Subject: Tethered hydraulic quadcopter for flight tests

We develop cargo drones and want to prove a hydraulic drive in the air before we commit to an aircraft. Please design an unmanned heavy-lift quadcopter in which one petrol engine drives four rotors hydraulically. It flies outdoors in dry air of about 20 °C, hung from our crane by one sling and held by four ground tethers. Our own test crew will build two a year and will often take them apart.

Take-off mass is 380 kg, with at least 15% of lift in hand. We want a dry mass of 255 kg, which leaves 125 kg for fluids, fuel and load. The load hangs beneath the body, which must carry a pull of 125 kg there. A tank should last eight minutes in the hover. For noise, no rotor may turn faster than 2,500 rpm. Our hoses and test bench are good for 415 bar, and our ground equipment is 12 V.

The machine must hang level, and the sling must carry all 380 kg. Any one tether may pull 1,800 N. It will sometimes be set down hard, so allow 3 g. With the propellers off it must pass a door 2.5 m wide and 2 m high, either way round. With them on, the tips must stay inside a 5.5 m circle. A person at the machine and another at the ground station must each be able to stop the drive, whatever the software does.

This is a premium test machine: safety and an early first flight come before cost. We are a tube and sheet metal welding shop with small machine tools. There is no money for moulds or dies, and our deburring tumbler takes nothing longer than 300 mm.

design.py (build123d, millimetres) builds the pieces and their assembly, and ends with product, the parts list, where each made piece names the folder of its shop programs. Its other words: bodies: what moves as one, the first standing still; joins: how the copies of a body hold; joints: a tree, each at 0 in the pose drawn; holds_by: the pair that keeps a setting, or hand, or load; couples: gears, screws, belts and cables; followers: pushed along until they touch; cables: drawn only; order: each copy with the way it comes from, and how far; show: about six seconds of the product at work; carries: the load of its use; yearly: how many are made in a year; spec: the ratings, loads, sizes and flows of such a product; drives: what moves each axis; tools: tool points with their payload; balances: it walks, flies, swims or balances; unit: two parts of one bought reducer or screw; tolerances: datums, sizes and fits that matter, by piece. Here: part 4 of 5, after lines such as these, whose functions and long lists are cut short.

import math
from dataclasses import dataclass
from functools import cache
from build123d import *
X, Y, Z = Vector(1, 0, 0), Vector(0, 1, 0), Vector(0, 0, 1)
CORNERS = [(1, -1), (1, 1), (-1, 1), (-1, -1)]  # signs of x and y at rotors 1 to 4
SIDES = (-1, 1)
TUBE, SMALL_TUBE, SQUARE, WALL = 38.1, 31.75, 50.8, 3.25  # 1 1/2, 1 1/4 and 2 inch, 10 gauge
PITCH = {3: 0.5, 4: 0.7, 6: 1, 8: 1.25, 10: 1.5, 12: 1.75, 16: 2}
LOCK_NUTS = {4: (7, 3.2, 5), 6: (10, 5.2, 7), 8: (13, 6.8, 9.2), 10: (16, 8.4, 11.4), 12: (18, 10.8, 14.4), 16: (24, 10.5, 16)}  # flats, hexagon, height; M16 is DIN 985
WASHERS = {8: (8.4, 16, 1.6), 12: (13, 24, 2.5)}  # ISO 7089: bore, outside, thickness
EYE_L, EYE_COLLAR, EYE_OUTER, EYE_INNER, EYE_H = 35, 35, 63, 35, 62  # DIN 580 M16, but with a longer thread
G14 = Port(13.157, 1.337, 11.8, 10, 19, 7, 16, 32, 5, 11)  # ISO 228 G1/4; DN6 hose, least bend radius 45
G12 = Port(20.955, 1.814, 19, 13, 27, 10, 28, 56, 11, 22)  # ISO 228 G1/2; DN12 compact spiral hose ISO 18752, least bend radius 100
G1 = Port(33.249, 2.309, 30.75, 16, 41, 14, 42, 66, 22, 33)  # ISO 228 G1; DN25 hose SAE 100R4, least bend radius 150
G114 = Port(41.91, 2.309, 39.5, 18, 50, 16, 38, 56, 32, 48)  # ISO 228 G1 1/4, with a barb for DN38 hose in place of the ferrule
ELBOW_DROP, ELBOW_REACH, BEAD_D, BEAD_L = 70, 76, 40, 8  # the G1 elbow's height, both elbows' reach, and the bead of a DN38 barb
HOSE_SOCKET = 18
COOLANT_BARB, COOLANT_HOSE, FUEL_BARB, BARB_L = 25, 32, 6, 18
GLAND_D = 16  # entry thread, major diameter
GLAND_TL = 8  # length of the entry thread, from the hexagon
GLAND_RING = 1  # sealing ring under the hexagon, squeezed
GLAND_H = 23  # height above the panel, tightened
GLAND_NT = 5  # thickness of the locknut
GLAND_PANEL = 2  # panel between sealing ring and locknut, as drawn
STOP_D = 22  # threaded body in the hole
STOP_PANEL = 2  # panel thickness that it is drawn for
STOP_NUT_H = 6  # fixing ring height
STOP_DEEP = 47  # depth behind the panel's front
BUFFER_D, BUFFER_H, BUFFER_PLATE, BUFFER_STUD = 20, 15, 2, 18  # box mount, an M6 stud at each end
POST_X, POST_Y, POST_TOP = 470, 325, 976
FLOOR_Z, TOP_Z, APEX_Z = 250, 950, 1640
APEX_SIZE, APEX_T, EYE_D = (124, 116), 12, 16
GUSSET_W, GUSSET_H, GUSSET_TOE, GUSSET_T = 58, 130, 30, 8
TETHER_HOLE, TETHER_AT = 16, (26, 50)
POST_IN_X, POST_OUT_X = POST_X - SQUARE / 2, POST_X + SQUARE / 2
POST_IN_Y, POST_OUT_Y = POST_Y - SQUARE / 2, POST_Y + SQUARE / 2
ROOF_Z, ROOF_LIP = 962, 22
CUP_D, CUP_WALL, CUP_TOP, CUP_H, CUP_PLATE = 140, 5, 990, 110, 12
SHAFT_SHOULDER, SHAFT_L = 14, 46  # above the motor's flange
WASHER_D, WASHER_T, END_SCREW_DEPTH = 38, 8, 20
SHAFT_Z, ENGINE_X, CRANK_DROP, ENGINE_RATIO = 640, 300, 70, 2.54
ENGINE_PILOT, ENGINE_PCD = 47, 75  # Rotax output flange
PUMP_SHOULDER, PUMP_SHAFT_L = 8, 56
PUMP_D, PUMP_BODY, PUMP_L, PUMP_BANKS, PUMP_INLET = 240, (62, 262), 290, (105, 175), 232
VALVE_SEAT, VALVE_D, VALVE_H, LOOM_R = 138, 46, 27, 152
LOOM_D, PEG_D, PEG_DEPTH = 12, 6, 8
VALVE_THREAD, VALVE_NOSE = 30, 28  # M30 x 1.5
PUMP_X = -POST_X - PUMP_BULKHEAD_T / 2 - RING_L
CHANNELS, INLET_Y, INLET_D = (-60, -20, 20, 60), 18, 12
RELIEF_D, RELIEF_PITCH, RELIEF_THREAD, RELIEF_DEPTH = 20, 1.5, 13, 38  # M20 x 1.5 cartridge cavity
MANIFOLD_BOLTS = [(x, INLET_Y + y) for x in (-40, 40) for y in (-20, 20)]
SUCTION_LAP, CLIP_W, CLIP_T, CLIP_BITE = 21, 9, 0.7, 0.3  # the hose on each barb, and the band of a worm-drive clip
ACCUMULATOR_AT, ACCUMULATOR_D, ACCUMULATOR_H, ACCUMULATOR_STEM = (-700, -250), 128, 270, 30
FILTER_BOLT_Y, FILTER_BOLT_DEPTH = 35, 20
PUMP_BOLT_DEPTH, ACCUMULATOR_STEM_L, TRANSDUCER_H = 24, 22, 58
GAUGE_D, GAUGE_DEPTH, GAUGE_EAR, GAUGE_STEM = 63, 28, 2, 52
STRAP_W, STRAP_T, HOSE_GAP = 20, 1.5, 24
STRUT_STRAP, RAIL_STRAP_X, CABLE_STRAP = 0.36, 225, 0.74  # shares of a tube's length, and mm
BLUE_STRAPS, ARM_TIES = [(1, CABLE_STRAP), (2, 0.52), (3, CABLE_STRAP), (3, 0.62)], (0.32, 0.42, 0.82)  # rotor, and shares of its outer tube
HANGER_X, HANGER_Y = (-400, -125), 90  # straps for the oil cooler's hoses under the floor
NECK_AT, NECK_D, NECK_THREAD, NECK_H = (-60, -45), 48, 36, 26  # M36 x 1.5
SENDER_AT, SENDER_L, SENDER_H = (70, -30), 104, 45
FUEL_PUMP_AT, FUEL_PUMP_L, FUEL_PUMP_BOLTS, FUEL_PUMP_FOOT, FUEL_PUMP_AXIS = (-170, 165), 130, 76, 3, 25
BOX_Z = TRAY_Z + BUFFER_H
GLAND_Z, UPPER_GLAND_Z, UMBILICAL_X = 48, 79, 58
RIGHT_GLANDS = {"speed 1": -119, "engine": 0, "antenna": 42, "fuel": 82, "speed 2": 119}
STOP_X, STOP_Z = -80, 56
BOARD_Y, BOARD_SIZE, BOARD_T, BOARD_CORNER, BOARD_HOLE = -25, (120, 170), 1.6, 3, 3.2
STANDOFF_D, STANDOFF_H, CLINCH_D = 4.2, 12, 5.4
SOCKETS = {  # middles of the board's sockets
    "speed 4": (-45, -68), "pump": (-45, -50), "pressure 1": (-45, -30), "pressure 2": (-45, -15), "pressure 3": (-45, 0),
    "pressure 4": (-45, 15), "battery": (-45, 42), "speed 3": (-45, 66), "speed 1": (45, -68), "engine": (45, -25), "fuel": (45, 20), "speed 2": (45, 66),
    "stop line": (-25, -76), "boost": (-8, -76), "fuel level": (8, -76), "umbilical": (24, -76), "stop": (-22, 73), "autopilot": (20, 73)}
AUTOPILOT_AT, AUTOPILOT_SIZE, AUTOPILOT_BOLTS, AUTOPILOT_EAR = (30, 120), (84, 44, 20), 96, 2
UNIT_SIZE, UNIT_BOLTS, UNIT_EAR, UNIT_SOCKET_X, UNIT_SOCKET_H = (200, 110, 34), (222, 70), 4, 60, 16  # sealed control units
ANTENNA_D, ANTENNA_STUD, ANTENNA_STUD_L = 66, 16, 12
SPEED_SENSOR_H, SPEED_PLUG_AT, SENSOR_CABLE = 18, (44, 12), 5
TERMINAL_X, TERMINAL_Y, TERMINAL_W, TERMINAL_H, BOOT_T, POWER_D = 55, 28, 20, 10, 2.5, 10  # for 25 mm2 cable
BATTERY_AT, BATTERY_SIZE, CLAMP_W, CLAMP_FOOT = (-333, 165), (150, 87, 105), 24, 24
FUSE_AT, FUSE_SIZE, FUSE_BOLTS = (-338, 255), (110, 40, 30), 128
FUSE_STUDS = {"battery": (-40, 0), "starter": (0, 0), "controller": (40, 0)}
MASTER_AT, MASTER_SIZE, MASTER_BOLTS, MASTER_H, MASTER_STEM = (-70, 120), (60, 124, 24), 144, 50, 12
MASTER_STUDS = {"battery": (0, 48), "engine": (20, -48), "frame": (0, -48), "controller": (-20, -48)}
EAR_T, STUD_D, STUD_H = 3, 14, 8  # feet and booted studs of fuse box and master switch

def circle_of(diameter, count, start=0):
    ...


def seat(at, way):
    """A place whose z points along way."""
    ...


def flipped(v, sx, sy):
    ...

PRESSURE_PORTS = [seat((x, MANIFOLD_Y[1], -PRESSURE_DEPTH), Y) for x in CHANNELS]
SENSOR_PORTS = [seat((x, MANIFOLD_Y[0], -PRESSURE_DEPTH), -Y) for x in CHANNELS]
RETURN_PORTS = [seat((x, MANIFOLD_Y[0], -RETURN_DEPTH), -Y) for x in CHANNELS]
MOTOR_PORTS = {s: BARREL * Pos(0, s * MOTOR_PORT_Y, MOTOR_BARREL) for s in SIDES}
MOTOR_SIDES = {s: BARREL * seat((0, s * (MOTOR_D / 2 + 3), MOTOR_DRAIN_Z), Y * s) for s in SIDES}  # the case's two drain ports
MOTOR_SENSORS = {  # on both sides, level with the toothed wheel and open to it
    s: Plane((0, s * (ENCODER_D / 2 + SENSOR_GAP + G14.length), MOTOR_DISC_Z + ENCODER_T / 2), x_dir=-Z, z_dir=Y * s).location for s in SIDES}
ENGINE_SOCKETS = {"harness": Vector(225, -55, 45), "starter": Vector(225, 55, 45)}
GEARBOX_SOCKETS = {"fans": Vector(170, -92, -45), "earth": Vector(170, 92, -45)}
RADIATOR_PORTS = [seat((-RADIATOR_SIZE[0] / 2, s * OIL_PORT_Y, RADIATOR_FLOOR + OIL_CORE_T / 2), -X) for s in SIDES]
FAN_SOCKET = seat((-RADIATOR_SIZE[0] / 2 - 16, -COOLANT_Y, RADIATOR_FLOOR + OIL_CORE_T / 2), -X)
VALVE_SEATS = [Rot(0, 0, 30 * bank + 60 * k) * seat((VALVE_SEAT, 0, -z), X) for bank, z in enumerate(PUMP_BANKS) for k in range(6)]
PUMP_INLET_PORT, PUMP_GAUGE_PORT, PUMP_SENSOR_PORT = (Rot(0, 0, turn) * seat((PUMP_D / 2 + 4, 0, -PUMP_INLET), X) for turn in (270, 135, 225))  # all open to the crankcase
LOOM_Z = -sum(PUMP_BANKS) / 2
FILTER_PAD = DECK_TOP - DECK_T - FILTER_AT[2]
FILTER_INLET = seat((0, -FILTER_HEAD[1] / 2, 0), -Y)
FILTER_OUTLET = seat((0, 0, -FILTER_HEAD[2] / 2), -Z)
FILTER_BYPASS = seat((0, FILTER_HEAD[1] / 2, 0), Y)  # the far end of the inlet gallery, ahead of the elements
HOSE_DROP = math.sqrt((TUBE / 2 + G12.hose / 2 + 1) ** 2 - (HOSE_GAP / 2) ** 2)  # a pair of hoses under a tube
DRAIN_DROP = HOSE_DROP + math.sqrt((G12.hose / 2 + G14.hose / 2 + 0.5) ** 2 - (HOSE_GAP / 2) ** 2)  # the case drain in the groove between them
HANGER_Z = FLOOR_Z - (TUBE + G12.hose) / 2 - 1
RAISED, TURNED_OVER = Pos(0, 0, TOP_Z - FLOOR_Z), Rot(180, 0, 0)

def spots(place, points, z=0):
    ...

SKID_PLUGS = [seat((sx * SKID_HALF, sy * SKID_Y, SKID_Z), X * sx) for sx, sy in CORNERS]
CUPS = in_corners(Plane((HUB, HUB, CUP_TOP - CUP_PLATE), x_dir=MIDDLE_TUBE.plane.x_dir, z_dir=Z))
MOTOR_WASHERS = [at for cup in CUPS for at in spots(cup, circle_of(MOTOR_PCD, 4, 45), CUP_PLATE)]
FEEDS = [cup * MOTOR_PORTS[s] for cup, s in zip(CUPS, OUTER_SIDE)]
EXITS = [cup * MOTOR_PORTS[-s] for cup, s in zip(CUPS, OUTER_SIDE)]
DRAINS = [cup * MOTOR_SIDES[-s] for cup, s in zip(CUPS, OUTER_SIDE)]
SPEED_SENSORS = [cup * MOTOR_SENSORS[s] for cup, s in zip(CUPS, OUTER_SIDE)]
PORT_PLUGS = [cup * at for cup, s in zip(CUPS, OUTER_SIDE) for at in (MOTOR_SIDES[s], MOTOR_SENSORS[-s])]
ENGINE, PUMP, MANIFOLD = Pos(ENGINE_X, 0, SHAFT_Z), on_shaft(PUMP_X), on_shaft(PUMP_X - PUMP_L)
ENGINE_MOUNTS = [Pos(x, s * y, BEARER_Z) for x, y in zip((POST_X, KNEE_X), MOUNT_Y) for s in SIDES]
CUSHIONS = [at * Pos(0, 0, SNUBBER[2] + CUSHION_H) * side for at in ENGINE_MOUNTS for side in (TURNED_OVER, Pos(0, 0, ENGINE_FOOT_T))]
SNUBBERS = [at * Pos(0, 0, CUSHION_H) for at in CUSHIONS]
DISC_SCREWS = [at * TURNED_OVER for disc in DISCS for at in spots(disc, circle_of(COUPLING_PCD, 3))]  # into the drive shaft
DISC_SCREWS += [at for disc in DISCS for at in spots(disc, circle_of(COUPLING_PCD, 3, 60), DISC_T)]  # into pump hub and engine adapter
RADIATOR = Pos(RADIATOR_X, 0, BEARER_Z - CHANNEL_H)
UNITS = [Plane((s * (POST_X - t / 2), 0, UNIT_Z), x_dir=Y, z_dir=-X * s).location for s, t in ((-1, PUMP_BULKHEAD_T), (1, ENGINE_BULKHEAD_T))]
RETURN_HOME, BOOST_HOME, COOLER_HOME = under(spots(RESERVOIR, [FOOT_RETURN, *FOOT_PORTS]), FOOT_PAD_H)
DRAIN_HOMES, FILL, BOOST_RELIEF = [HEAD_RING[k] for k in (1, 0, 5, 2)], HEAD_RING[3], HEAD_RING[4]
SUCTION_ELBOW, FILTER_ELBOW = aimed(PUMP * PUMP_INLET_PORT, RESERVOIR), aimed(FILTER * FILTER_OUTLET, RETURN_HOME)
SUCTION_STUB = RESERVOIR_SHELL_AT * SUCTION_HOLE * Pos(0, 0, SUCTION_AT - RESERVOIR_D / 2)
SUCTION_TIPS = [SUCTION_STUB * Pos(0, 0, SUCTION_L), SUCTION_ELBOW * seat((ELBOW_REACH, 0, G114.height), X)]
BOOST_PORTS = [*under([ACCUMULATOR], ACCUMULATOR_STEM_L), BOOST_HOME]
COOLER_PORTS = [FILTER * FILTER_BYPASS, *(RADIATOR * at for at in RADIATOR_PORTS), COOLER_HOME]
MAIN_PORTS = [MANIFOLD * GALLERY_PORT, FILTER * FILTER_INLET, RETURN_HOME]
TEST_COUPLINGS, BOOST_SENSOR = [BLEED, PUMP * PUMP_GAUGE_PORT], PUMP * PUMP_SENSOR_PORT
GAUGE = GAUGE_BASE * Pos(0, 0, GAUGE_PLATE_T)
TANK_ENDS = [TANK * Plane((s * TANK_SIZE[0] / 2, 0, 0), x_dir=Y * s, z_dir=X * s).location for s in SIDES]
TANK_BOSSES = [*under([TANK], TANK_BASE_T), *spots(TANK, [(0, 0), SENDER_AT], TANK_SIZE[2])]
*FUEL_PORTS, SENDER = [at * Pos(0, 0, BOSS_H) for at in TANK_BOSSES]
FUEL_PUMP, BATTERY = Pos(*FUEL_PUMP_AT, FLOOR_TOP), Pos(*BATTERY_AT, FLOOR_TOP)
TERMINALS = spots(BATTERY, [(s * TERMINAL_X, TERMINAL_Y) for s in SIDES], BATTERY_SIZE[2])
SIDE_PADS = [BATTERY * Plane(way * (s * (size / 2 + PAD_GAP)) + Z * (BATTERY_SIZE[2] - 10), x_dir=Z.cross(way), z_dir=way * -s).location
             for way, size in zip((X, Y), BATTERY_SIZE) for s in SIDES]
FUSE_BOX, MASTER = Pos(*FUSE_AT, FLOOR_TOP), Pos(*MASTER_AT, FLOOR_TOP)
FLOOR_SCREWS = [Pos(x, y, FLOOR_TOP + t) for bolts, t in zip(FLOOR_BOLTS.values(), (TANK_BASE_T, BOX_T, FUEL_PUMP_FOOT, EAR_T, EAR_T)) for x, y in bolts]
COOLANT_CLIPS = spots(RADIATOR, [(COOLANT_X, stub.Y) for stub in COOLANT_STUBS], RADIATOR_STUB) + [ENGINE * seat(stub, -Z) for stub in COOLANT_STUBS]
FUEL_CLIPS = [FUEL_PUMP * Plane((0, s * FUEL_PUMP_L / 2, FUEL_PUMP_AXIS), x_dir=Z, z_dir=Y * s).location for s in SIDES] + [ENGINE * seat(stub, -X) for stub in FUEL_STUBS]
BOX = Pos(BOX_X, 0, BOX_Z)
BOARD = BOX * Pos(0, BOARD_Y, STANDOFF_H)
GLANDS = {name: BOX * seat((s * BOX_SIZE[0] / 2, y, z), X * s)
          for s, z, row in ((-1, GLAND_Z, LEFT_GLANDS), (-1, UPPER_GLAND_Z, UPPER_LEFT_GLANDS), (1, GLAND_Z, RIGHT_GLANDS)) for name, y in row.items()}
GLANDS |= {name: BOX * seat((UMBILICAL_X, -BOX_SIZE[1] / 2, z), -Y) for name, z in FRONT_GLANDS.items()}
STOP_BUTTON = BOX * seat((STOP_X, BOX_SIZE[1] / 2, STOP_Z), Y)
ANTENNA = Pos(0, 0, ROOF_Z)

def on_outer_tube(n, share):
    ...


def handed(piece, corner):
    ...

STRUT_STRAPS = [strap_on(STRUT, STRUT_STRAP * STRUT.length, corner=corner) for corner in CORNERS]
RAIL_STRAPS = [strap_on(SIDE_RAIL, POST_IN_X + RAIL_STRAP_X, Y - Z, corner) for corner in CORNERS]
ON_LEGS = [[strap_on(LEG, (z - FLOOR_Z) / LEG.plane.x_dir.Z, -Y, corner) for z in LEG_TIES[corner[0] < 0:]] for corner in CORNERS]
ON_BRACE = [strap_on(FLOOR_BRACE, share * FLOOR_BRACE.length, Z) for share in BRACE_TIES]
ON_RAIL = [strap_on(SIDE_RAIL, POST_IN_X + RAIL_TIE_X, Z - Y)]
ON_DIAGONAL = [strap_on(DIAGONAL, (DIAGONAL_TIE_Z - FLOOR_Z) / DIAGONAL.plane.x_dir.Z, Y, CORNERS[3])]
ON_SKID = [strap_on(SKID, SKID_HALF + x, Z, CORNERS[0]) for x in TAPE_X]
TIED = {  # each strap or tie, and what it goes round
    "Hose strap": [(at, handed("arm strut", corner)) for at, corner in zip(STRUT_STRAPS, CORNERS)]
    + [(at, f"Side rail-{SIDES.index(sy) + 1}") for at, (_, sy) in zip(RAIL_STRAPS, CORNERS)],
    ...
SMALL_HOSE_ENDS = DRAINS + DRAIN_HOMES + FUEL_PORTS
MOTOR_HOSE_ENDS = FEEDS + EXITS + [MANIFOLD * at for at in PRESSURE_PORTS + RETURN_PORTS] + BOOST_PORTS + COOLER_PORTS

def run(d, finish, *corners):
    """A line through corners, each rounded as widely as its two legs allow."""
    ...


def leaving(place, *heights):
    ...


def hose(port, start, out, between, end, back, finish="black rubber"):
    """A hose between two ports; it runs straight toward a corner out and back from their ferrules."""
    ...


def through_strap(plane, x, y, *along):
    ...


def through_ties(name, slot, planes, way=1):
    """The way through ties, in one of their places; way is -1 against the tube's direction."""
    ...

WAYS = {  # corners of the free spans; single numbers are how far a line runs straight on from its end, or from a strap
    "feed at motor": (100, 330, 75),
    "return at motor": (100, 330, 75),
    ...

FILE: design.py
def motor_hoses(k):
    """Feed, return and case drain of a rotor: under its strut, along the lower rail if it is at the engine's end, and on to manifold and reservoir."""
    sx, sy = CORNERS[k]
    channel = CHANNELS.index(sy * (20 if sx > 0 else 60))
    for name, port, across, drop, start, end in (
            ("feed", G12, HOSE_GAP / 2, HOSE_DROP, FEEDS[k], MANIFOLD * PRESSURE_PORTS[channel]),
            ("return", G12, -HOSE_GAP / 2, HOSE_DROP, EXITS[k], MANIFOLD * RETURN_PORTS[channel]),
            ("drain", G14, 0, DRAIN_DROP, DRAINS[k], DRAIN_HOMES[k])):
        (out, *aside, slack, sag), (beyond, home, back) = WAYS[f"{name} at motor"], WAYS[f"{name} {k + 1}"]
        way = sum(aside, []) + through_strap(STRUT_STRAPS[1], across, -drop - sag, slack) + through_strap(STRUT_STRAPS[1], across, -drop, 70, 15, -15, -110 if sx > 0 else -beyond)
        if sx > 0:
            way += WAYS[f"{name} at post"] + through_strap(RAIL_STRAPS[1], across, -drop, 80, 15, -15)
            way += [flipped(p, -1, 1) for p in through_strap(RAIL_STRAPS[1], across, -drop, -15, 15, beyond)]
        yield hose(port, start, out, [flipped(p, sx, sy) for p in way] + home, end, back)


def cooler_hoses():
    """From the filter's inlet gallery under the floor to the radiator's oil core, and back to the reservoir."""
    for s, name, ends in ((-1, "cooler feed", COOLER_PORTS[:2]), (1, "cooler return", COOLER_PORTS[2:])):
        out, before, after, back = WAYS[name]
        hung = [(x, HANGER_Y + s * HOSE_GAP / 2, HANGER_Z) for x in (-POST_X, *HANGER_X, 0)][::-s]
        yield hose(G12, ends[0], out, before + hung + after, ends[1], back)


def fuel_hoses():
    """Tank to pump; then supply and return, along the floor brace and up the near leg, well wide of the coupling."""
    socket, leg = (G14.height - HOSE_SOCKET + 1, G14.height), ON_LEGS[0]
    out, between, back = WAYS["fuel suction"]
    yield run(G14.hose, "black rubber", *leaving(FUEL_PORTS[0], *socket, G14.height + out), *between, *leaving(FUEL_CLIPS[0], back, 0))
    for slot, name, start, heights in ((0, "fuel supply", FUEL_CLIPS[1], (0,)), (1, "fuel return", FUEL_PORTS[1], socket)):
        out, floor, foot, top, back = WAYS[name]
        yield run(G14.hose, "black rubber", *leaving(start, *heights, heights[-1] + out), *floor, *through_ties("Fuel hose tie", slot, ON_BRACE[slot:]), *foot,
                  *through_ties("Fuel hose tie", slot, leg), *top, *leaving(FUEL_CLIPS[3 - slot], back, 0))


def from_board(name):
    """The way from a socket of the system controller out through its gland."""
    socket, gland = (BOARD * Pos(*SOCKETS[name], BOARD_T)).position, GLANDS[name]
    return [socket, Vector(socket.X, socket.Y, gland.position.Z), *leaving(gland, -32, -10, GLAND_H)]


def wire(name, d, out, *corners, finish="black rubber"):
    return run(d, finish, *from_board(name), *leaving(GLANDS[name], GLAND_H + out), *corners)


def speed_cable(k):
    (sx, sy), (reach, level), gland = CORNERS[k], SPEED_PLUG_AT, GLANDS[f"speed {k + 1}"].position
    arm = through_ties("Cable tie", 0, [on_outer_tube(2, share) for share in ARM_TIES])
    plug = [(SPEED_SENSORS[k] * Pos(*at)).position for at in ((reach + 35, 0, level + 50), (reach + 35, 0, level), (reach, 0, level))]
    return wire(f"speed {k + 1}", SENSOR_CABLE, 285 - GLAND_H - abs(gland.X), *(flipped(p, sx, sy) for p in [(280, 300, 905), (255, 490, 922), *arm]), *plug)


def pump_end_cable(gland, name, leg, slot, sensor):
    """Down a left leg, well clear of the drive shaft, and through the bulkhead's window to a sensor."""
    out, between, back = WAYS[name]
    return wire(gland, SENSOR_CABLE, out, *through_ties("Lead tie", slot, ON_LEGS[leg], -1), *between, *leaving(sensor, TRANSDUCER_H + back, TRANSDUCER_H))


def engine_loom():
    """Starter, earth and the fuel pump's lead: tied to the far lower rail and the far leg, well wide of the coupling."""
    leg = ON_LEGS[1]
    out, floor, foot, top, back = WAYS["starter"]
    yield run(POWER_D, "#b3261e plastic", *fuse_stud("starter", out), *floor, *through_ties("Loom tie", 1, ON_RAIL), *foot, *through_ties("Loom tie", 1, leg), *top,
              *on_engine(ENGINE_SOCKETS["starter"], Z, back))
    out, floor, foot, top, back = WAYS["earth"]
    yield run(POWER_D, "black rubber", *master_stud("engine", out), *floor, *through_ties("Loom tie", 2, ON_RAIL), *foot, *through_ties("Loom tie", 2, leg[:2]), *top,
              *on_engine(GEARBOX_SOCKETS["earth"], Y, back))
    out, top, foot, floor, back = WAYS["fuel pump"]
    yield wire("fuel", 6, out, *top, *through_ties("Loom tie", 0, leg, -1), *foot, *through_ties("Loom tie", 0, ON_RAIL, -1), *floor,
               *leaving(FUEL_PUMP, 2 * FUEL_PUMP_AXIS + 10 + back, 2 * FUEL_PUMP_AXIS + 10))


def ground_line(name, slot, *ground):
    """Tied to the near diagonal and taped to the skid, so that a pull from the ground ends there."""
    out, above, below = WAYS[name]
    return wire(name, 9, out, *above, *through_ties("Loom tie", slot + 1, ON_DIAGONAL, -1), *below, *through_ties("Skid tape", 1 - slot, ON_SKID), *ground, finish="light grey")


def level_cable():
    out, above, below, back = WAYS["fuel level"]
    return wire("fuel level", SENSOR_CABLE, out, *above, *through_ties("Loom tie", 0, ON_DIAGONAL, -1), *below, *leaving(SENDER, SENDER_H + back, SENDER_H))


LOOM_X = PUMP_X + LOOM_Z


def valve_lead(place):
    top, out = leaving(PUMP * place, VALVE_H, VALVE_H + 18)
    radial = Plane(PUMP * place).z_dir
    return run(4, "black rubber", top, out, (LOOM_X, out.Y, out.Z), Vector(LOOM_X, 0, SHAFT_Z) + radial * (LOOM_R + LOOM_D / 2))


def unit_socket(unit, side, reach):
    return leaving(UNITS[unit] * Pos(side * UNIT_SOCKET_X, 0), UNIT_SIZE[2] + UNIT_SOCKET_H, UNIT_SIZE[2] + UNIT_SOCKET_H + reach)


def on_engine(point, way, reach):
    point = ENGINE.position + point
    return [point + way * reach, point]


def terminal(k, reach):
    return leaving(TERMINALS[k], TERMINAL_H + reach, TERMINAL_H)


def fuse_stud(name, reach):
    return leaving(FUSE_BOX * Pos(*FUSE_STUDS[name], FUSE_SIZE[2]), STUD_H, STUD_H + reach)


def master_stud(name, reach):
    return leaving(MASTER * Pos(*MASTER_STUDS[name], MASTER_SIZE[2]), STUD_H, STUD_H + reach)


ELASTIC_D, ROPE_D, KNOT_D = 44, 12, 28
TETHER_ENDS = [((660, -2380), (885, -3570)), ((1190, -485), (2820, -975)), ((-1640, 1265), (-3420, 2390)), ((-2080, -1110), (-2900, -1420))]


def tether(k):
    """A knot behind a foot gusset, the rope through it, and its yellow elastic section, lying slack on the ground."""
    (sx, sy), (near, far) = CORNERS[k], TETHER_ENDS[k]
    eye, rest = Vector(sx * POST_X, sy * (POST_OUT_Y + TETHER_AT[0]), TUBE + TETHER_AT[1]), ELASTIC_D / 2 + 1
    rope = run(ROPE_D, "light grey", eye - X * (sx * GUSSET_T), eye + X * (sx * 20), eye + X * (sx * 190), (eye + Vector(*near, rest) * 2) / 3 - Z * 25, (*near, rest))
    knot = run(KNOT_D, "light grey", *(eye - X * (sx * (GUSSET_T / 2 + back)) for back in (1, KNOT_D)))
    return [knot, rope, run(ELASTIC_D, "#f2b019 plastic", (*near, rest), (*far, rest))]


# Supply: 12 V, 30 A from the engine's generator, buffered by the 12 V 14 Ah battery; the fans draw 18 A and the controller 11 A.
#   Plus: battery, fuse box, then 150 A to the engine (starter relay, generator, its own fuses for control unit and fans) and 20 A to the controller.
#   Minus: battery, master switch, then the engine's earth stud, the controller and the frame. With the switch off the battery feeds nothing.
#   Every other electric cable is a sheath with both poles and its signals. The radiator's fans run from the engine's fan socket.
#   System controller: fused again at 15 A. One converter makes 5 V 1 A for the autopilot and the 3.3 V (processor, CAN, RS-485);
#     a second makes 5 V for the outside sensors, each behind a resettable fuse of 50 mA.
#   Stop relay K1: its coil, behind a resettable fuse of 200 mA, is broken at both ends by the stop button and by the four-core stop line
#     to the ground crew, with one button beside the machine, clear of the blades, and one at the ground station. The processor has no part in it. It feeds the 12 V run rail.
#   Run rail: pump controller (6 A, pump cable), fuel pump (4 A, fuel cable) and ignition enable (engine cable).
#   Twelve pump valves and the shaft sensor: pump controller, by the loom round the pump; demands come over CAN in the pump cable.
#   Four speed sensors: timer inputs, speed cables. Four transducers, boost pressure, oil temperature and fuel level: analogue inputs, a cable to each sensor.
#   Throttle, start and CAN: engine cable to the engine control unit. Antenna: its own lead to the autopilot.
#   Logging and warnings: RS-485 in the umbilical, apart from the CAN bus.
#   Leads with unlike pins have unlike plugs: XT60 for the battery, Mini-Fit for the run rail, Micro-Fit 2 x 2 for the stop button and 1 x 4 for the stop line,
#     JST GH for the autopilot, JWPF for the umbilical and XH for the sensors.
# Oil: pump, manifold, motor, manifold's gallery, filter, the reservoir's foot, and from low in its side to the pump at 2.6 m/s. The case drains go to its head.
#   It is filled to 2 bar through the coupling on the head, against 1.4 bar of air in the accumulator, and bled there at idle, as the flow brings the air round.
#   Hot, it stands at 3.3 bar; the relief valve opens at 5. The pistons need 1.1 bar, and have 1.7. Gauge and sensor read the oil at the pump's inlet.
# Heat, hovering at 380 kg in air of 20 C: the fans move 0.5 m3/s. The filter's pressure drop sends 24 l/min through the oil core, which sheds 11 kW at 76 C;
#   the coolant core sheds 30 kW at 113 C.
# Fuel: 4.2 l can be drawn, which is ten minutes at 25 l/h.
AUTOPILOT_TOP = (BOX * Pos(*AUTOPILOT_AT, STANDOFF_H + AUTOPILOT_SIZE[2])).position
INSIDE_Z, SLING_Z, SLING_L = BOX_Z + GLAND_Z, APEX_Z + APEX_T + EYE_H - 27, 380
ELBOW_TAIL = leaving(FILTER_ELBOW * seat((ELBOW_REACH, 0, ELBOW_DROP), X), 1 - HOSE_SOCKET, 0)
SPLIT = Vector(-300, 235, 440)  # where the controller's two cores leave their sheath
CABLES = [
    *(line for k in range(4) for line in motor_hoses(k)),
    hose(G1, MAIN_PORTS[0], *WAYS["main return"][:2], MAIN_PORTS[1], WAYS["main return"][2]),
    run(G1.hose, "black rubber", *ELBOW_TAIL, (RETURN_HOME.position.X, RETURN_HOME.position.Y, ELBOW_TAIL[0].Z), *leaving(RETURN_HOME, G1.height, G1.height - HOSE_SOCKET + 1)),
    run(G114.hose, "black rubber", *(at.position for at in SUCTION_TIPS)),
    hose(G12, BOOST_PORTS[0], *WAYS["boost"][:2], BOOST_PORTS[1], WAYS["boost"][2]),
    *cooler_hoses(),
    run(5, "black rubber", *leaving(TEST_COUPLINGS[1], G14.height, G14.height + WAYS["gauge"][0]), *WAYS["gauge"][1],
        *((GAUGE * Pos(0, GAUGE_STEM + y, GAUGE_DEPTH / 2)).position for y in (WAYS["gauge"][2], 0))),
    *(run(COOLANT_HOSE, "black rubber", low.position, high.position) for low, high in zip(COOLANT_CLIPS, COOLANT_CLIPS[2:])),
    *fuel_hoses(),
    *(speed_cable(k) for k in range(4)),
    *(pump_end_cable(f"pressure {k + 1}", f"pressure {k + 1}", leg, slot, MANIFOLD * SENSOR_PORTS[k]) for k, (leg, slot) in enumerate(((3, 1), (3, 2), (2, 0), (2, 2)))),
    pump_end_cable("boost", "boost sensor", 3, 0, BOOST_SENSOR),
    level_cable(),
    wire("pump", 8, 67, *unit_socket(0, -1, 60)[::-1]),
    run(10, "black rubber", *unit_socket(0, 1, WAYS["valve loom"][0]), *WAYS["valve loom"][1],
        *((PUMP * Pos(*circle_of(2 * r, 1, 105)[0], LOOM_Z)).position for r in (LOOM_R + WAYS["valve loom"][2], LOOM_R + LOOM_D / 2))),
    *(valve_lead(at) for at in VALVE_SEATS),
    run(POWER_D, "#b3261e plastic", *terminal(0, WAYS["plus"][0])[::-1], *fuse_stud("battery", WAYS["plus"][1])[::-1]),
    run(POWER_D, "black rubber", *terminal(1, 45)[::-1], (-170, 200, 430), *master_stud("battery", 125)[::-1]),
    run(POWER_D, "black rubber", *master_stud("frame", 50), *leaving(FLOOR_SCREWS[5], 80, 6)),
    *engine_loom(),
    wire("battery", 8, WAYS["battery"][0], *through_ties("Lead tie", 1, ON_LEGS[2], -1), *WAYS["battery"][1], SPLIT),
    run(4, "#b3261e plastic", SPLIT + Y * 2, SPLIT + Vector(0, 2, -30), *fuse_stud("controller", 60)[::-1]),
    run(4, "black rubber", SPLIT - Y * 2, SPLIT + Vector(0, -2, -30), *WAYS["minus core"], *master_stud("controller", 80)[::-1]),
    wire("engine", 8, 87, *unit_socket(1, 1, 70)[::-1]),
    run(12, "black rubber", *unit_socket(1, -1, 60), (360, -UNIT_SOCKET_X, 755), *on_engine(ENGINE_SOCKETS["harness"], Z, 70)),
    run(6, "black rubber", *leaving(RADIATOR * FAN_SOCKET, 0, WAYS["fans"][0]), *WAYS["fans"][1], *on_engine(GEARBOX_SOCKETS["fans"], -Y, WAYS["fans"][2])),
    run(5, "black rubber", AUTOPILOT_TOP + X * 25, (AUTOPILOT_TOP.X + 25, AUTOPILOT_TOP.Y, INSIDE_Z + 20), *leaving(GLANDS["antenna"], -35, -10, GLAND_H, 65),
        (190, RIGHT_GLANDS["antenna"], 915), *leaving(ANTENNA, 915 - ROOF_Z, -ANTENNA_STUD_L)),
    run(4, "grey plastic", *leaving(BOARD * Pos(*SOCKETS["autopilot"]), BOARD_T, 42), AUTOPILOT_TOP + Vector(-10, 0, 22), AUTOPILOT_TOP - X * 10),
    run(5, "grey plastic", *leaving(BOARD * Pos(*SOCKETS["stop"]), BOARD_T, STOP_Z - STANDOFF_H), *leaving(STOP_BUTTON, -STOP_DEEP - 25, -STOP_DEEP)),
    ground_line("umbilical", 0, (110, -405, 45), (120, -560, 6), (-180, -1040, 6), (-650, -1600, 6), (-760, -1240, 6), (-1030, -1400, 6), (-1400, -2370, 6)),
    ground_line("stop line", 1, (135, -395, 48), (150, -560, 6), (195, -1200, 6), (300, -1900, 6), (520, -2550, 6), (570, -3650, 6)),
    *(run(4, "light grey", (0, -s * 40, SLING_Z + 14), (s * 120, -s * 230, 1300), (s * RAIL_STRAP_X, -s * POST_Y, TOP_Z + SQUARE / 2)) for s in SIDES),  # safety lanyards
    *(run(24, "black rubber", (POST_OUT_X, s * POST_Y, 330), (640, s * 305, 235), (800, s * 270, 130)) for s in SIDES),  # sleeved picket strops
    *(line for k in range(4) for line in tether(k)),
    run(18, "#5b4a7d plastic", *((0, y, SLING_Z + z) for y, z in ((-10, SLING_L), (-64, 0), (64, 0), (10, SLING_L)))),
    run(36, "#2f9c7a plastic", (0, 0, SLING_Z + SLING_L), (0, 0, APEX_Z + 1100)),
]


# ======== The product

ALLOY, SHEET_ALLOY, BARE = "aluminium 6061-T6", "aluminium 5052-H32", "aluminium"
FRAME_PIECES = [
    "Post", "Post cap", "Side rail", "Upper side rail", "End rail", "Floor tube", "Floor brace", "Side diagonal", "Right pyramid leg", "Left pyramid leg", "Apex plate",
    "Outer arm tube", "Middle arm tube", "Inner arm tube", "Right arm strut", "Left arm strut", "Motor cup", "Skid", "Skid cross tube", "Foot gusset",
    "Engine knee", "Upper engine stay", "Lower engine stay", "Engine bearer", "Engine bulkhead", "Pump bulkhead", "Pump bearer", "Outrigger",
    "Hydraulic deck", "Floor plate", "Radiator tab", "Gauge plate", "Rail gusset", "Cross rib", "Upright rib"]
MADE = {
    **{name: (ALLOY, BARE) for name in FRAME_PIECES + ["Crush plate", "Filler neck", "Tank boss", "Collector pot"]},
    **{name: (SHEET_ALLOY, BARE) for name in ("Equipment tray", "Tank base", "Tank shell", "Tank end", "Battery clamp")},
    **{name: ("alloy steel 42CrMo4", "zinc steel") for name in ("Hub adapter", "End washer", "Pump hub", "Engine adapter")},
    **{name: ("structural steel S355", "black paint") for name in ("Drive tube", "Drive flange")},
    **{name: (ALLOY, "black paint") for name in ("Reservoir shell", "Reservoir foot", "Reservoir head", "Suction stub")},
    **{name: (SHEET_ALLOY, "#d8d2c0 paint") for name in ("Control box", "Box lid")},
    "Antenna deck": (SHEET_ALLOY, "dark grey paint"),
    "Pump adapter": (ALLOY, "black anodised aluminium"),
    "Manifold": ("aluminium 7075-T6", "black anodised aluminium"),
    "System controller": ("FR4", "green plastic")}


def thread(male, d, pitch, place, depth):
    """A thread that runs in from a place, against its z."""
    start, end = leaving(place, 0, -depth)
    return {"male": male, "d": d, "pitch": pitch, "from": [round(v, 3) for v in start], "to": [round(v, 3) for v in end]}


def male(d, pitch, length):
    return [thread(True, d, pitch, Pos(), length)]


def nut_thread(d, height):
    return [thread(False, d, 1.5, Pos(0, 0, height), height)]


def tapped(d, places, depth):
    return [thread(False, d, PITCH[d], at, depth) for at in places]


def ported(port, places, spare=1):
    return [thread(False, port.d, port.pitch, at, port.length + spare) for at in places]


def bought(name, material, finish, grams, threads=None, **more):
    return {"bought": name, "material": material, "finish": finish, "grams": grams, **({"threads": threads} if threads else {}), **more}


ENGINE_NAME = "Rotax 915 iS aero engine 100 kW, with gearbox 2.54:1, bed mounts, crank sensors, 12 V generator and throttle servo"
PUMP_NAME = "digital displacement pump 96 cc, 12 cylinders, 4 outlets, 420 bar, SAE C, with shaft encoder"
MOTOR_NAME = "bent-axis hydraulic motor 18 cc, 27 kW at 2500 rpm, 103 N m, ISO 3019-2 80 mm, with 30 pulse encoder wheel"
FILTER_NAME = "twin spin-on return filter 200 l/min, 10 micron, G1"
BOX_MOUNT_NAME = "rubber buffer mount 20 x 15 M6, two studs 18 mm"
STOP_NAME = "emergency stop button 22 mm, 40 mm head, twist release, 2 NC"
MASTER_NAME = "battery master switch 12 V 200 A, on and off by a quarter turn with detents, booted studs"
GLAND_NAME = "cable gland M16 x 1.5, cable 4.5 to 10 mm, nylon, IP68"
STEEL, ZINC, BLACK, GREY = "steel", "zinc steel", "black plastic", "#77797a paint"
BOUGHT = {
    "Rotor motor case": bought(MOTOR_NAME, "cast iron", "black paint", 4350, ported(G12, MOTOR_PORTS.values()) + ported(G14, [*MOTOR_SIDES.values(), *MOTOR_SENSORS.values()])),
    "Rotor motor shaft": bought(MOTOR_NAME, "alloy steel 42CrMo4", STEEL, 790, tapped(8, [Pos(0, 0, SHAFT_SHOULDER + SHAFT_L)], END_SCREW_DEPTH)),
    "Rotor motor bearing": bought(MOTOR_NAME, "bearing steel 100Cr6", "bright steel", 175),
    "Rotor motor seal": bought(MOTOR_NAME, "rubber FKM", "black rubber", 7),
    "Shaft key": bought("parallel key DIN6885 A 8 x 7 x 40, steel C45", "steel C45", "bright steel", 17),
    "Anticlockwise propeller": bought("two-blade carbon propeller 1780 mm, anticlockwise", "carbon fibre", "#26272a plastic", 1500),
    "Clockwise propeller": bought("two-blade carbon propeller 1780 mm, clockwise", "carbon fibre", "#26272a plastic", 1500),
    "Speed sensor": bought("Hall speed sensor G1/4, 5 V, with swivel side outlet and keyed plug", "stainless steel 304", STEEL, 45, male(G14.d, G14.pitch, G14.length)),
    "Engine block": bought(ENGINE_NAME, BARE, GREY, 53700),
    "Engine gearbox": bought(ENGINE_NAME, BARE, "black paint", 6500),
    "Engine output shaft": bought(ENGINE_NAME, STEEL, STEEL, 4000, tapped(8, [seat(at, -Z) for at in circle_of(ENGINE_PCD, 6, 30)], 12)),
    "Engine crankshaft": bought(ENGINE_NAME, STEEL, STEEL, 2100),
    "Engine airbox": bought(ENGINE_NAME, BARE, "#4a4c4e paint", 4500),
    "Engine intercooler": bought(ENGINE_NAME, BARE, "#55585a paint", 1700),
    "Engine exhaust": bought(ENGINE_NAME, "stainless steel 304", "blackened steel", 8700),
    "Engine oil tank": bought(ENGINE_NAME, BARE, GREY, 1600),
    "Engine oil cooler": bought(ENGINE_NAME, BARE, "#55585a paint", 700),
    "Coolant bottle": bought(ENGINE_NAME, "PP", "white plastic", 350),
    "Coolant cap": bought(ENGINE_NAME, "PP", "#c8503c plastic", 50),
    "Engine control unit": bought("Rotax engine control unit 12 V, sealed, with keyed plugs", BARE, "black paint", 1100),

    "Engine mount rubber": bought("cushion of a two-piece centre-bolt mount, 50 x 22.5 with spigot 28, silicone", "silicone, 60 shore a", "black", 50),  # the rear ones stand by the silencer
    "Engine mount sleeve": bought("spacer sleeve 16 x 10.5 x 50.5", STEEL, ZINC, 45),
    "Engine mount washer": bought("snubbing washer 54 x 10.5 x 3", STEEL, ZINC, 52),
    "Large washer M10": bought("large or penny washer ISO7093 M10, 30 x 2.5, zinc steel", "mild steel", ZINC, 12.17),
    "Exhaust wrap": bought("exhaust wrap, woven basalt band, 4 thick as wound, 1000 C", "fabric", "dark grey", 30, flexible=True),
    "Radiator": bought("aluminium radiator 510 x 310 with an oil core, 10 bar, and two fans of 250 mm, 12 V 110 W", BARE, "black paint", 6900, ported(G12, RADIATOR_PORTS, 3)),
    "Suction hose end": bought("plain end of the suction hose, DN38 SAE 100R4", "rubber NBR", "black", 20),
    "Suction hose clip": bought("worm-drive hose clip 40 to 60", "stainless steel 304", STEEL, 14),
    "Coolant hose clip": bought("worm-drive hose clip 25 to 40", "stainless steel 304", STEEL, 22),
    "Fuel hose clip": bought("worm-drive hose clip 8 to 12", "stainless steel 304", STEEL, 9),
    "Coupling disc": bought("flexible disc coupling 6 x M12 on 110 mm, 1000 N m, steel sleeves in cord rubber", STEEL, "black rubber", 900),
    "Centring bearing": bought("spherical plain bearing GE 25 UK, 25 x 42 x 20, PTFE lined", "bearing steel 100Cr6", "bright steel", 110),
    "Pump case": bought(PUMP_NAME, "ductile iron", "#2c2f2c paint", 31300, ported(G114, [PUMP_INLET_PORT], 4) + ported(G14, [PUMP_GAUGE_PORT, PUMP_SENSOR_PORT], 4)
                        + [thread(False, VALVE_THREAD, 1.5, at, VALVE_NOSE + 3) for at in VALVE_SEATS]
                        + tapped(10, [seat((x, y, -PUMP_L), -Z) for x, y in MANIFOLD_BOLTS], PUMP_BOLT_DEPTH)),
    "Pump shaft": bought(PUMP_NAME, "alloy steel 42CrMo4", STEEL, 4000, tapped(8, [Pos(0, 0, PUMP_SHAFT_L)], END_SCREW_DEPTH)),
    "Pump valve": bought(PUMP_NAME, STEEL, STEEL, 400, male(VALVE_THREAD, 1.5, VALVE_NOSE)),
    "Pump piston": bought(PUMP_NAME, "bearing steel 100Cr6", "bright steel", 128),
    "Pump bearing": bought(PUMP_NAME, "bearing steel 100Cr6", "bright steel", 660),
    "Pump seal": bought(PUMP_NAME, "rubber FKM", "black rubber", 12),
    "Valve terminal ring": bought(PUMP_NAME, "PA6", BLACK, 150),
    "Pump controller": bought("12-channel pump controller 12 V 6 A, CAN, sealed, with keyed plugs", BARE, "black paint", 1100),
    "Port seal": {"bought": "ORING 14x2.5", "material": "rubber FKM"},  # 90 Shore A, squeezed by a fifth
    "Relief valve": bought("cartridge relief valve, set to pass 52 l/min at 385 bar, with suction check, M20 x 1.5, with its seals", STEEL, ZINC, 170, male(RELIEF_D, RELIEF_PITCH, RELIEF_THREAD - 2)),
    "Pressure transducer": bought("pressure transducer 600 bar, G1/4, 0.5 to 4.5 V, with keyed M12 plug", "stainless steel 304", STEEL, 70, male(G14.d, G14.pitch, G14.length)),
    "Accumulator": bought("bladder accumulator 2.5 l, low pressure, air at 1.4 bar", STEEL, "black paint", 3900, male(ACCUMULATOR_STEM, 1.5, ACCUMULATOR_STEM_L)
                          + ported(G12, [seat((0, 0, -ACCUMULATOR_STEM_L), -Z)], 3)),
    "Accumulator nut": bought("lock nut M30 x 1.5", STEEL, ZINC, 58, nut_thread(ACCUMULATOR_STEM, 10)),
    "Filter head": bought(FILTER_NAME, BARE, BARE, 1700, ported(G1, [FILTER_INLET, FILTER_OUTLET], 3) + ported(G12, [FILTER_BYPASS], 3)
                          + tapped(10, spots(Pos(), [(0, s * FILTER_BOLT_Y) for s in SIDES], FILTER_PAD), FILTER_BOLT_DEPTH)),
    "Filter can": bought(FILTER_NAME, STEEL, "white paint", 1000),
    "Boost gauge": bought("pressure gauge 63, 0 to 6 bar, with back flange", "stainless steel 304", "white paint", 170),
    **{name: bought(sold_as, STEEL, ZINC, grams, male(G14.d, G14.pitch, G14.length)) for name, sold_as, grams in (
        ("Test coupling", "test and bleed coupling G1/4 with check valve and captive seal", 45), ("Fill coupling", "quick coupling nipple G1/4 with check valve and captive seal", 65),
        ("Boost relief valve", "safety relief valve G1/4, 5 bar, with captive seal", 80))},
    "Boost sensor": bought("pressure and temperature sensor 10 bar, 150 C, G1/4, 5 V, with keyed M12 plug", "stainless steel 304", STEEL, 70, male(G14.d, G14.pitch, G14.length)),
    "Fuel level probe": bought("capacitive fuel level probe 104 mm, G1/4, 0.5 to 4.5 V, with keyed M12 plug", "stainless steel 304", STEEL, 80, male(G14.d, G14.pitch, G14.length)),
    "Port plug": bought("screw plug G1/4 with captive seal, hexagon socket 6", STEEL, ZINC, 16, male(G14.d, G14.pitch, G14.length)),
    "Small hose end": bought("crimped hose end DN6, G1/4 swivel stud with captive seal", STEEL, ZINC, 42, male(G14.d, G14.pitch, G14.length)),
    "Motor hose end": bought("crimped hose end DN12, 415 bar, G1/2 swivel stud with captive seal", STEEL, ZINC, 170, male(G12.d, G12.pitch, G12.length)),
    "Large hose end": bought("crimped hose end DN25, G1 swivel stud with captive seal", STEEL, ZINC, 380, male(G1.d, G1.pitch, G1.length)),
    "Elbow hose end": bought("crimped hose end DN25, 90 degree elbow, G1 swivel stud with captive seal", STEEL, ZINC, 560, male(G1.d, G1.pitch, G1.length)),
    "Suction elbow": bought("hose barb elbow DN38, G1 1/4 swivel stud with captive seal", BARE, "black anodised aluminium", 170, male(G114.d, G114.pitch, G114.length)),
    "Hose hanger": bought("hose hanger strap 20 mm with eyelet, nylon webbing", "PA6", BLACK, 7, flexible=True),
    **{name: bought(f"cable tie 4.8 x {length}, nylon, 220 N", "PA6", BLACK, 1, flexible=True) for name, length in (("Cable tie", 200), ("Lead tie", 200), ("Loom tie", 250), ("Fuel hose tie", 250))},
    "Skid tape": bought("cloth adhesive tape, wound 70 wide", "fabric", "black", 8, flexible=True),
    "Hose strap": bought("hose strap 20 mm, woven band", "fabric", "light grey", 5, flexible=True),
    "Cable strap": bought("hook-and-loop cable strap 50 mm, grey", "fabric", "light grey", 5, flexible=True),
    "Blue cable strap": bought("hook-and-loop cable strap 50 mm, blue", "fabric", "#3f9fe0 plastic", 5, flexible=True),
    "Filler cap": bought("vented fuel cap M36 x 1.5 with gasket", "PA6", BLACK, 45, male(NECK_THREAD, 1.5, 12)),
    "Fuel pump": bought("in-line fuel pump with filter, 12 V 48 W, 3 bar", STEEL, "black paint", 650),
    "Battery": bought("sealed AGM starter battery 12 V 14 Ah", "ABS", BLACK, 4600),
    "Plus terminal boot": bought("battery terminal boot for 25 mm2 cable, red", "rubber EPDM", "#b3261e plastic", 6),
    "Minus terminal boot": bought("battery terminal boot for 25 mm2 cable, black", "rubber EPDM", "black", 6),
    "Battery pad": bought("self-adhesive EPDM foam strip 20 x 6, 130 long", "foam", "black", 3),
    "Battery side pad": bought("self-adhesive EPDM foam strip 20 x 4, 14 long", "foam", "black", 0.2),
    "Fuse box": bought("covered fuse box 12 V with bolt-in fuses 150 A and 20 A, booted studs", "PBT-GF30", BLACK, 130),
    "Master switch body": bought(MASTER_NAME, "PA6-GF30", BLACK, 230),
    "Master switch knob": bought(MASTER_NAME, "PA6-GF30", "red plastic", 20),
    "Loom grommet": bought("open grommet for a hole of 84 in 8 mm plate", "rubber EPDM", "black", 9),
    "Window grommet": bought("U-section edge grommet for 8 mm plate, 420 long", "rubber EPDM", "black", 16),
    "Autopilot": bought("autopilot module 5 V with inertial sensors, barometer, compass and satellite receiver", "ABS", "#d9691e plastic", 75),
    "Satellite antenna": bought("satellite and telemetry antenna, M16 stud", "ASA", BLACK, 90, male(ANTENNA_STUD, 1.5, ANTENNA_STUD_L)),
    "Antenna nut": bought("lock nut M16 x 1.5, brass", "brass C360", "brass", 9, nut_thread(ANTENNA_STUD, 5)),
    "Gland body": bought(GLAND_NAME, "PA6", BLACK, 3.3, [thread(True, GLAND_D, 1.5, Pos(0, 0, GLAND_RING), GLAND_TL)]),
    "Gland seal": bought(GLAND_NAME, "rubber", "black", 1),
    "Gland dome nut": bought(GLAND_NAME, "PA6", BLACK, 2.1),
    "Gland locknut": bought(GLAND_NAME, "PA6", BLACK, 1.3, [thread(False, GLAND_D, 1.5, Pos(0, 0, -GLAND_PANEL), GLAND_NT)]),
    "Stop button body": bought(STOP_NAME, "PA6", BLACK, 14, male(STOP_D, 1.5, 13)),
    "Stop button head": bought(STOP_NAME, "PA6", "red plastic", 14),
    "Stop button nut": bought(STOP_NAME, "PA6", "grey plastic", 4, [thread(False, STOP_D, 1.5, Pos(0, 0, -STOP_PANEL), STOP_NUT_H)]),
    "Stop button contacts": bought(STOP_NAME, "PA6", "grey plastic", 28),
    "Box mount foot": bought(BOX_MOUNT_NAME, ZINC, ZINC, 8.6, male(6, PITCH[6], BUFFER_STUD)),
    "Box mount rubber": bought(BOX_MOUNT_NAME, "rubber, 55 shore a", "black", 3.9),
    "Box mount top": bought(BOX_MOUNT_NAME, ZINC, ZINC, 8.6, [thread(True, 6, PITCH[6], Pos(0, 0, BUFFER_H) * TURNED_OVER, BUFFER_STUD)]),
    "Lifting eye": bought("eye bolt M16 as DIN580 but with 35 mm thread, 700 kg, stainless A2", "stainless steel 304", STEEL, 285, male(EYE_D, PITCH[EYE_D], EYE_L)),
    "Skid plug": bought("ribbed tube end plug for tube dia. 38.1 x 3.25", "LDPE", "light grey plastic", 7),
    "Clinch nut": {"bought": "CLINCH M4"},
    "Standoff": {"bought": f"STANDOFF M3x{STANDOFF_H}"},
    "Lock nut M16": bought("nylon lock nut DIN985 M16", STEEL, ZINC, 34, tapped(EYE_D, [Pos(0, 0, LOCK_NUTS[EYE_D][2])], LOCK_NUTS[EYE_D][2])),
    **{f"Lock nut M{d}": {"bought": f"ISO10511 M{d}"} for d in (4, 6, 8, 10, 12)},
    **{f"Washer M{d}": {"bought": f"ISO7089 M{d}"} for d in WASHERS},
    **{name: {"bought": f"ISO4762 {size}"} for name, size in {  # class 12.9; on the drive line they grip twice the peak torque and bear ten times it in shear
        "Motor bolt": "M8x40", "End screw, thread lock": "M8x25", "Propeller screw, thread lock": "M8x50", "Mount bolt": "M10x80",
        "Engine flange screw, thread lock": "M8x20", "Coupling screw, thread lock": "M12x45", "Pump bolt": "M12x80", "Manifold screw, thread lock": "M10x100",
        "Filter screw, thread lock": "M10x25", "Reservoir screw, thread lock": "M6x16", "Screw M6": "M6x16", "Long screw M6": "M6x20",
        "Gauge screw": "M4x12", "Lid screw, nylon patch": "M4x8", "Board screw, nylon patch": "M3x8"}.items()}}


def named(piece, first, last=None):
    return [f"{piece}-{k}" for k in range(first, (last or first) + 1)]


def propeller(n):
    return f"{'Anticlockwise' if n % 2 else 'Clockwise'} propeller-{(n + 1) // 2}"


def frame_welds():
    """All are TIG welds with 5356 filler."""
    for n, (sx, sy) in enumerate(CORNERS, 1):
        side, end = SIDES.index(sy) + 1, 1 if sx > 0 else 2
        post, cup, leg, strut = f"Post-{n}", f"Motor cup-{n}", handed("pyramid leg", (sx, sy)), handed("arm strut", (sx, sy))
        lower, upper, across, cross_tube = f"Side rail-{side}", f"Upper side rail-{side}", f"End rail-{end + 2}", f"Skid cross tube-{end}"
        bulkhead, bearer = ("Engine bulkhead-1", "Engine bearer-1") if sx > 0 else ("Pump bulkhead-1", "Pump bearer-1")
        yield from ((post, mate) for mate in (lower, upper, f"End rail-{end}", across, cross_tube, f"Post cap-{n}", f"Foot gusset-{n}", bulkhead, bearer, strut, f"Middle arm tube-{n}"))
        yield from ((cup, mate) for mate in (strut, f"Outer arm tube-{n}", f"Middle arm tube-{n}", f"Inner arm tube-{n}"))
        yield from ((leg, mate) for mate in (lower, "Apex plate-1", "Equipment tray-1", "Antenna deck-1"))
        yield from ((f"Side diagonal-{n}", mate) for mate in (lower, upper, f"Rail gusset-{side}"))
        yield from ((f"Outer arm tube-{n}", upper), (f"Inner arm tube-{n}", across), (cross_tube, f"Skid-{side}"), (cross_tube, f"Foot gusset-{n}"))
    for n in (1, 2):
        stays = (f"Upper engine stay-{n}", f"Lower engine stay-{n}")
        yield from ((f"Post-{n}", stay) for stay in stays)
        yield from ((f"Engine bearer-{n}", tab) for tab in named("Radiator tab", 2 * n - 1, 2 * n))
        yield from ((f"Cross rib-{n}", mate) for mate in ("Pump bulkhead-1", "Post-3", "Post-4"))
        yield from ((f"Upright rib-{n}", mate) for mate in ("Pump bulkhead-1", "Pump bearer-1"))
        yield from ((f"Engine knee-{n}", mate) for mate in (*stays, "Engine bearer-2", f"Post cap-{n + 4}"))
        yield from ((f"Side rail-{n}", mate) for mate in ("Floor tube-1", "Floor brace-1", f"Rail gusset-{n}"))
        yield from ((f"Outrigger-{n}", mate) for mate in ("Pump bearer-1", "Hydraulic deck-1"))
    yield from (("Engine bulkhead-1", "End rail-3"), ("Pump bulkhead-1", "End rail-4"), ("Pump bulkhead-1", "Pump bearer-1"),
                ("Floor plate-1", "End rail-2"), ("Floor plate-1", "Floor tube-1"), ("Gauge plate-1", "Post-4"))


CLIPPED = [f"{name}-1" for name in ("Radiator", "Engine block", "Fuel pump", "Engine airbox") for _ in SIDES] + named("Suction hose end", 1, 2)
JOINS = [
    *([a, b, "weld"] for a, b in frame_welds()),
    *(["Drive tube-1", flange, "weld"] for flange in named("Drive flange", 1, 2)),
    *(["Reservoir shell-1", mate, "weld"] for mate in ("Reservoir foot-1", "Reservoir head-1", "Suction stub-1")),
    *(["Tank shell-1", mate, "weld"] for mate in ["Tank base-1", "Filler neck-1", *named("Tank end", 1, 2), *named("Tank boss", 2, 3)]),
    *(["Tank base-1", mate, "weld"] for mate in ["Tank boss-1", "Collector pot-1", *named("Tank end", 1, 2)]),
    *([pad, "Battery clamp-1", "glue"] for pad in ["Battery pad-1", *named("Battery side pad", 1, 4)]),  # self-adhesive
    *([f"{pole} terminal boot-1", "Battery-1", "press"] for pole in ("Plus", "Minus")),
    ["Suction hose end-1", "Suction stub-1", "press"], ["Suction hose end-2", "Suction elbow-1", "press"],
    ["Centring bearing-1", "Pump hub-1", "press"], ["Centring bearing-2", "Engine adapter-1", "press"],
    *([clip, barb, "clamp"] for clip, barb in zip(named("Coolant hose clip", 1, 4) + named("Fuel hose clip", 1, 4) + named("Suction hose clip", 1, 2), CLIPPED)),
    *(["Control box-1", insert, "press"] for insert in named("Clinch nut", 1, 4) + named("Standoff", 1, 8)),
    *([f"Skid plug-{n}", f"Skid-{SIDES.index(sy) + 1}", "press"] for n, (_, sy) in enumerate(CORNERS, 1)),
    *([wrap, "Engine exhaust-1", "tie"] for wrap in named("Exhaust wrap", 1, 2)),
    *([f"{name}-{n}", mate, "glue" if name == "Skid tape" else "tie"] for name, tied in TIED.items() for n, (_, mate) in enumerate(tied, 1))]


def put(names, way=None, travel=0):
    step = {"put": [names] if isinstance(names, str) else list(names)}
    return step | ({"from": [round(v, 4) for v in Vector(way).normalized()], "travel": travel} if way else {})


def led_in(names, *moves):
    return put(names) | {"path": [[round(v, 2) for v in move] for move in moves]}


def each(piece, places, travel, first=1):
    """Copies that each come in along their own z."""
    return [put(f"{piece}-{n}", Plane(at).z_dir, travel) for n, at in enumerate(places, first)]


def outward(piece, travel, way):
    """Four copies that come in from their own corners."""
    return [put(piece(corner) if callable(piece) else f"{piece}-{n}", flipped(way, *corner), travel) for n, corner in enumerate(CORNERS, 1)]


def from_the_side(piece, places, first, *moves):
    """Copies inside the cage that are brought in through its nearer side."""
    return [led_in(f"{piece}-{n}", *moves, Y * math.copysign(700, at.position.Y)) for n, at in enumerate(places, first)]


def group(name, *steps):
    return {"group": name, "steps": list(steps)}


def motor_steps(n):
    """Bolts, plugs and sensor go into the motor on the bench; in the cup a ball-ended key holds the bolts while the nuts are turned from above."""
    unit = [f"Rotor motor {part}-{n}" for part in ("case", "shaft", "seal")] + named("Rotor motor bearing", 2 * n - 1, 2 * n)
    bolts = (led_in(f"Motor bolt-{k + 1}", -Z * 44, (MOTOR_WASHERS[k].position - CUPS[n - 1].position - Z * CUP_PLATE) * 3) for k in range(4 * n - 4, 4 * n))
    ports = each("Port plug", PORT_PLUGS[2 * n - 2:2 * n], 30, 2 * n - 1) + each("Speed sensor", SPEED_SENSORS[n - 1:n], 30, n)
    return group(f"motor {n}", put(unit), *bolts, *ports), put(f"@motor {n}", -Z, 250)


ENGINE_PIECES = [f"{name}-1" for name, piece in BOUGHT.items() if piece["bought"] == ENGINE_NAME]
PUMP_PIECES = ["Pump case-1", "Pump shaft-1", "Pump seal-1", "Valve terminal ring-1", *named("Pump bearing", 1, 2), *named("Pump valve", 1, 12), *named("Pump piston", 1, 12)]
FRAME_ORDER = [
    put("Side rail-1"), put(["Floor tube-1", "Floor brace-1"], Y, 100), put("Side rail-2", Y, 100),
    *outward("Post", 100, X), put("End rail-1", X, 100), put("End rail-2", -X, 100),
    put(named("Skid cross tube", 1, 2), -Z, 100), put("Skid-1", -Y, 100), put("Skid-2", Y, 100), *outward("Foot gusset", 150, Y + Z),
    put("Floor plate-1", Z, 800), put("Pump bearer-1", -X, 100), put(named("Outrigger", 1, 2), -X, 100), put("Hydraulic deck-1", Z, 100),
    put("Engine bearer-1", X, 100), put("Gauge plate-1", -Y, 50),
    put(named("Upper engine stay", 1, 2) + named("Lower engine stay", 1, 2), X, 100), put(named("Engine knee", 1, 2), X, 100), put("Engine bearer-2", X, 100),
    put(named("Radiator tab", 1, 4), -Z, 50),
    group("pyramid", put("Equipment tray-1"), put(handed("pyramid leg", CORNERS[0]), X, 100), put("Antenna deck-1", -X, 300),
          *outward(lambda corner: handed("pyramid leg", corner), 100, X)[1:], put("Apex plate-1", Z, 50)),
    put("@pyramid", Z, 800), put(named("Side diagonal", 1, 4), Z, 800), put(named("Rail gusset", 1, 2), Z, 50), put(named("Upper side rail", 1, 2), Z, 100),
    put("Pump bulkhead-1", Z, 650), put("Engine bulkhead-1", Z, 250), put(["End rail-3", "End rail-4"], Z, 100), put(named("Post cap", 1, 6), Z, 30),
    put(named("Cross rib", 1, 2), X, 50), put(named("Upright rib", 1, 2), -X, 100),
    *outward(lambda corner: handed("arm strut", corner), 100, Y), *outward("Middle arm tube", 100, Z),
    *outward("Outer arm tube", 100, Y), *outward("Inner arm tube", 100, X), *outward("Motor cup", 150, X + Y),
    *each("Skid plug", SKID_PLUGS, 30), put(["Loom grommet-1", "Window grommet-1"], X, 30), put("Lifting eye-1", Z, 50), put("Lock nut M16-1", -Z, 100)]
FLOOR_ORDER = [  # these come in sideways, between the diagonals or under the engine bearer
    put(named("Hose hanger", 1, 2), -Z, 100), led_in(named("Screw M6", 21, 22), Z * 20, X * 1400), led_in(named("Lock nut M6", 33, 34), -Z * 20, X * 40, -Z * 200),
    group("fuel pump", put("Fuel pump-1"), *each("Fuel hose clip", FUEL_CLIPS[:2], 25)),
    led_in("@fuel pump", Z * 120, X * -FUEL_PUMP_AT[0], Y * 600), led_in("Battery-1", Z * 120, X * -BATTERY_AT[0], Y * 600),
    group("battery clamp", put("Battery clamp-1"), put("Battery pad-1", -Z, 120), *each("Battery side pad", SIDE_PADS, 20)),
    led_in("@battery clamp", Z * 140, X * -BATTERY_AT[0], Y * 600),
    group("tank", put("Tank base-1"), put("Collector pot-1", Z, 30), put("Tank shell-1", Z, 100), *each("Tank end", TANK_ENDS, 40), put("Filler neck-1", Z, 30), *each("Tank boss", TANK_BOSSES, 30)),
    led_in("Fuse box-1", Z * 20, X * -FUSE_AT[0], Z * 100, Y * 600), led_in(["Master switch body-1", "Master switch knob-1"], Z * 120, X * -MASTER_AT[0], Y * 600),
    led_in("@tank", Z * 15, X * 1400), led_in(named("Screw M6", 9, 20), Z * 135, X * 1400), put(named("Lock nut M6", 13, 24), -Z, 40),
    put("Filler cap-1", Z, 30), led_in("Fuel level probe-1", Z * (SENDER_L + 10), X * -SENDER.position.X, -Y * 600), put(["Plus terminal boot-1", "Minus terminal boot-1"], Z, 30)]
DRIVE_ORDER = [
    put("Pump adapter-1", -X, 500), put(PUMP_PIECES, -X, 500),
    put(named("Washer M12", 1, 4), X, 20), put(named("Pump bolt", 1, 4), X, 100), *(led_in(f"Lock nut M12-{n}", -X * 22, Z * (sz * 170)) for n, (_, sz) in enumerate(CORNERS, 1)),
    group("pump hub", put("Pump hub-1"), put("End washer-5", X, 50), put("Centring bearing-1", X, 30)), put("@pump hub", X, 100), put("End screw, thread lock-5", X, 70),
    group("drive shaft", put("Drive tube-1"), put("Drive flange-1", -X, 30), put("Drive flange-2", X, 30), put("Coupling disc-1", -X, 30), put("Coupling disc-2", X, 30),
          *each("Coupling screw, thread lock", DISC_SCREWS[:6], 60)),
    put("@drive shaft", X, 1400), *from_the_side("Coupling screw, thread lock", DISC_SCREWS[6:9], 7, X * 60),
    group("engine", put(ENGINE_PIECES), {"put": named("Exhaust wrap", 1, 2), "in_place": "wound"},
          group("engine adapter", put("Engine adapter-1"), put("Centring bearing-2", -X, 30)), put("@engine adapter", -X, 30), put(named("Engine flange screw, thread lock", 1, 6), -X, 40),
          *each("Engine mount rubber", CUSHIONS, 20), put(named("Engine mount sleeve", 1, 4), -Z, 60), *each("Engine mount washer", SNUBBERS, 20)),
    put("@engine", X, 900), *from_the_side("Mount bolt", ENGINE_MOUNTS[:2], 1, Z * 90, -X * 60),
    *(led_in(f"Mount bolt-{n}", Z * 85, Y * (s * 150), Z * 600) for n, s in enumerate(SIDES, 3)),
    put(named("Large washer M10", 1, 4), -Z, 40), put(named("Lock nut M10", 1, 4), -Z, 40), *from_the_side("Coupling screw, thread lock", DISC_SCREWS[9:], 10, -X * 120),
    *each("Coolant hose clip", COOLANT_CLIPS[2:], 25, 3), *each("Fuel hose clip", FUEL_CLIPS[2:], 20, 3),
    group("radiator", put("Radiator-1"), *each("Coolant hose clip", COOLANT_CLIPS[:2], 25)), led_in("@radiator", -Z * 60, X * 500),  # raised into its hoses
    put(named("Screw M6", 1, 4), -Z, 140), put(named("Lock nut M6", 1, 4), Z, 20)]
OIL_ORDER = [
    group("manifold", put("Manifold-1"), put(named("Port seal", 1, 4), X, 20)), put("@manifold", -X, 100), put(named("Manifold screw, thread lock", 1, 4), -X, 120),
    put(named("Relief valve", 1, 4), -X, 70), put(named("Pressure transducer", 1, 4), -Z, 30),
    put(["Filter head-1", *named("Filter can", 1, 2)], -X, 400), put(named("Filter screw, thread lock", 1, 2), Z, 40),
    group("reservoir", put("Reservoir shell-1"), *each("Suction stub", [SUCTION_STUB], 30), put("Reservoir foot-1", -Z, 30), put("Reservoir head-1", Z, 30)),
    put("Suction elbow-1", -Z, 25), led_in("@reservoir", Z * 20, -X * 250), put(named("Reservoir screw, thread lock", 1, 4), -Z, 30),
    *(led_in(f"Suction hose {part}-{n}", Plane(at).z_dir * (SUCTION_LAP + 1), -X * 300) for part in ("end", "clip") for n, at in enumerate(SUCTION_TIPS, 1)),
    *each("Test coupling", TEST_COUPLINGS, 30), put(["Fill coupling-1", "Boost relief valve-1"], Z, 30), *each("Boost sensor", [BOOST_SENSOR], 30),
    led_in("Accumulator-1", Z * 30, -X * 250), put("Accumulator nut-1", -Z, 40),
    *(step for n in range(1, 5) for step in motor_steps(n)), put(named("Washer M8", 1, 16), Z, 20), put(named("Lock nut M8", 1, 16), Z, 20),
    *each("Large hose end", MAIN_PORTS, 30), put("Elbow hose end-1", -Z, 30), *each("Small hose end", SMALL_HOSE_ENDS, 25),
    *(led_in(f"Motor hose end-{n}", -X * 90, -Z * 330) if at in COOLER_PORTS[1:3] else put(f"Motor hose end-{n}", Plane(at).z_dir, 30) for n, at in enumerate(MOTOR_HOSE_ENDS, 1)),
    put("Boost gauge-1", -Y, 50), put(named("Gauge screw", 1, 2), -Y, 30), *(led_in(f"Lock nut M4-{n}", Y * 12, X * (25 * s), -Y * 200) for n, s in enumerate(SIDES, 1))]
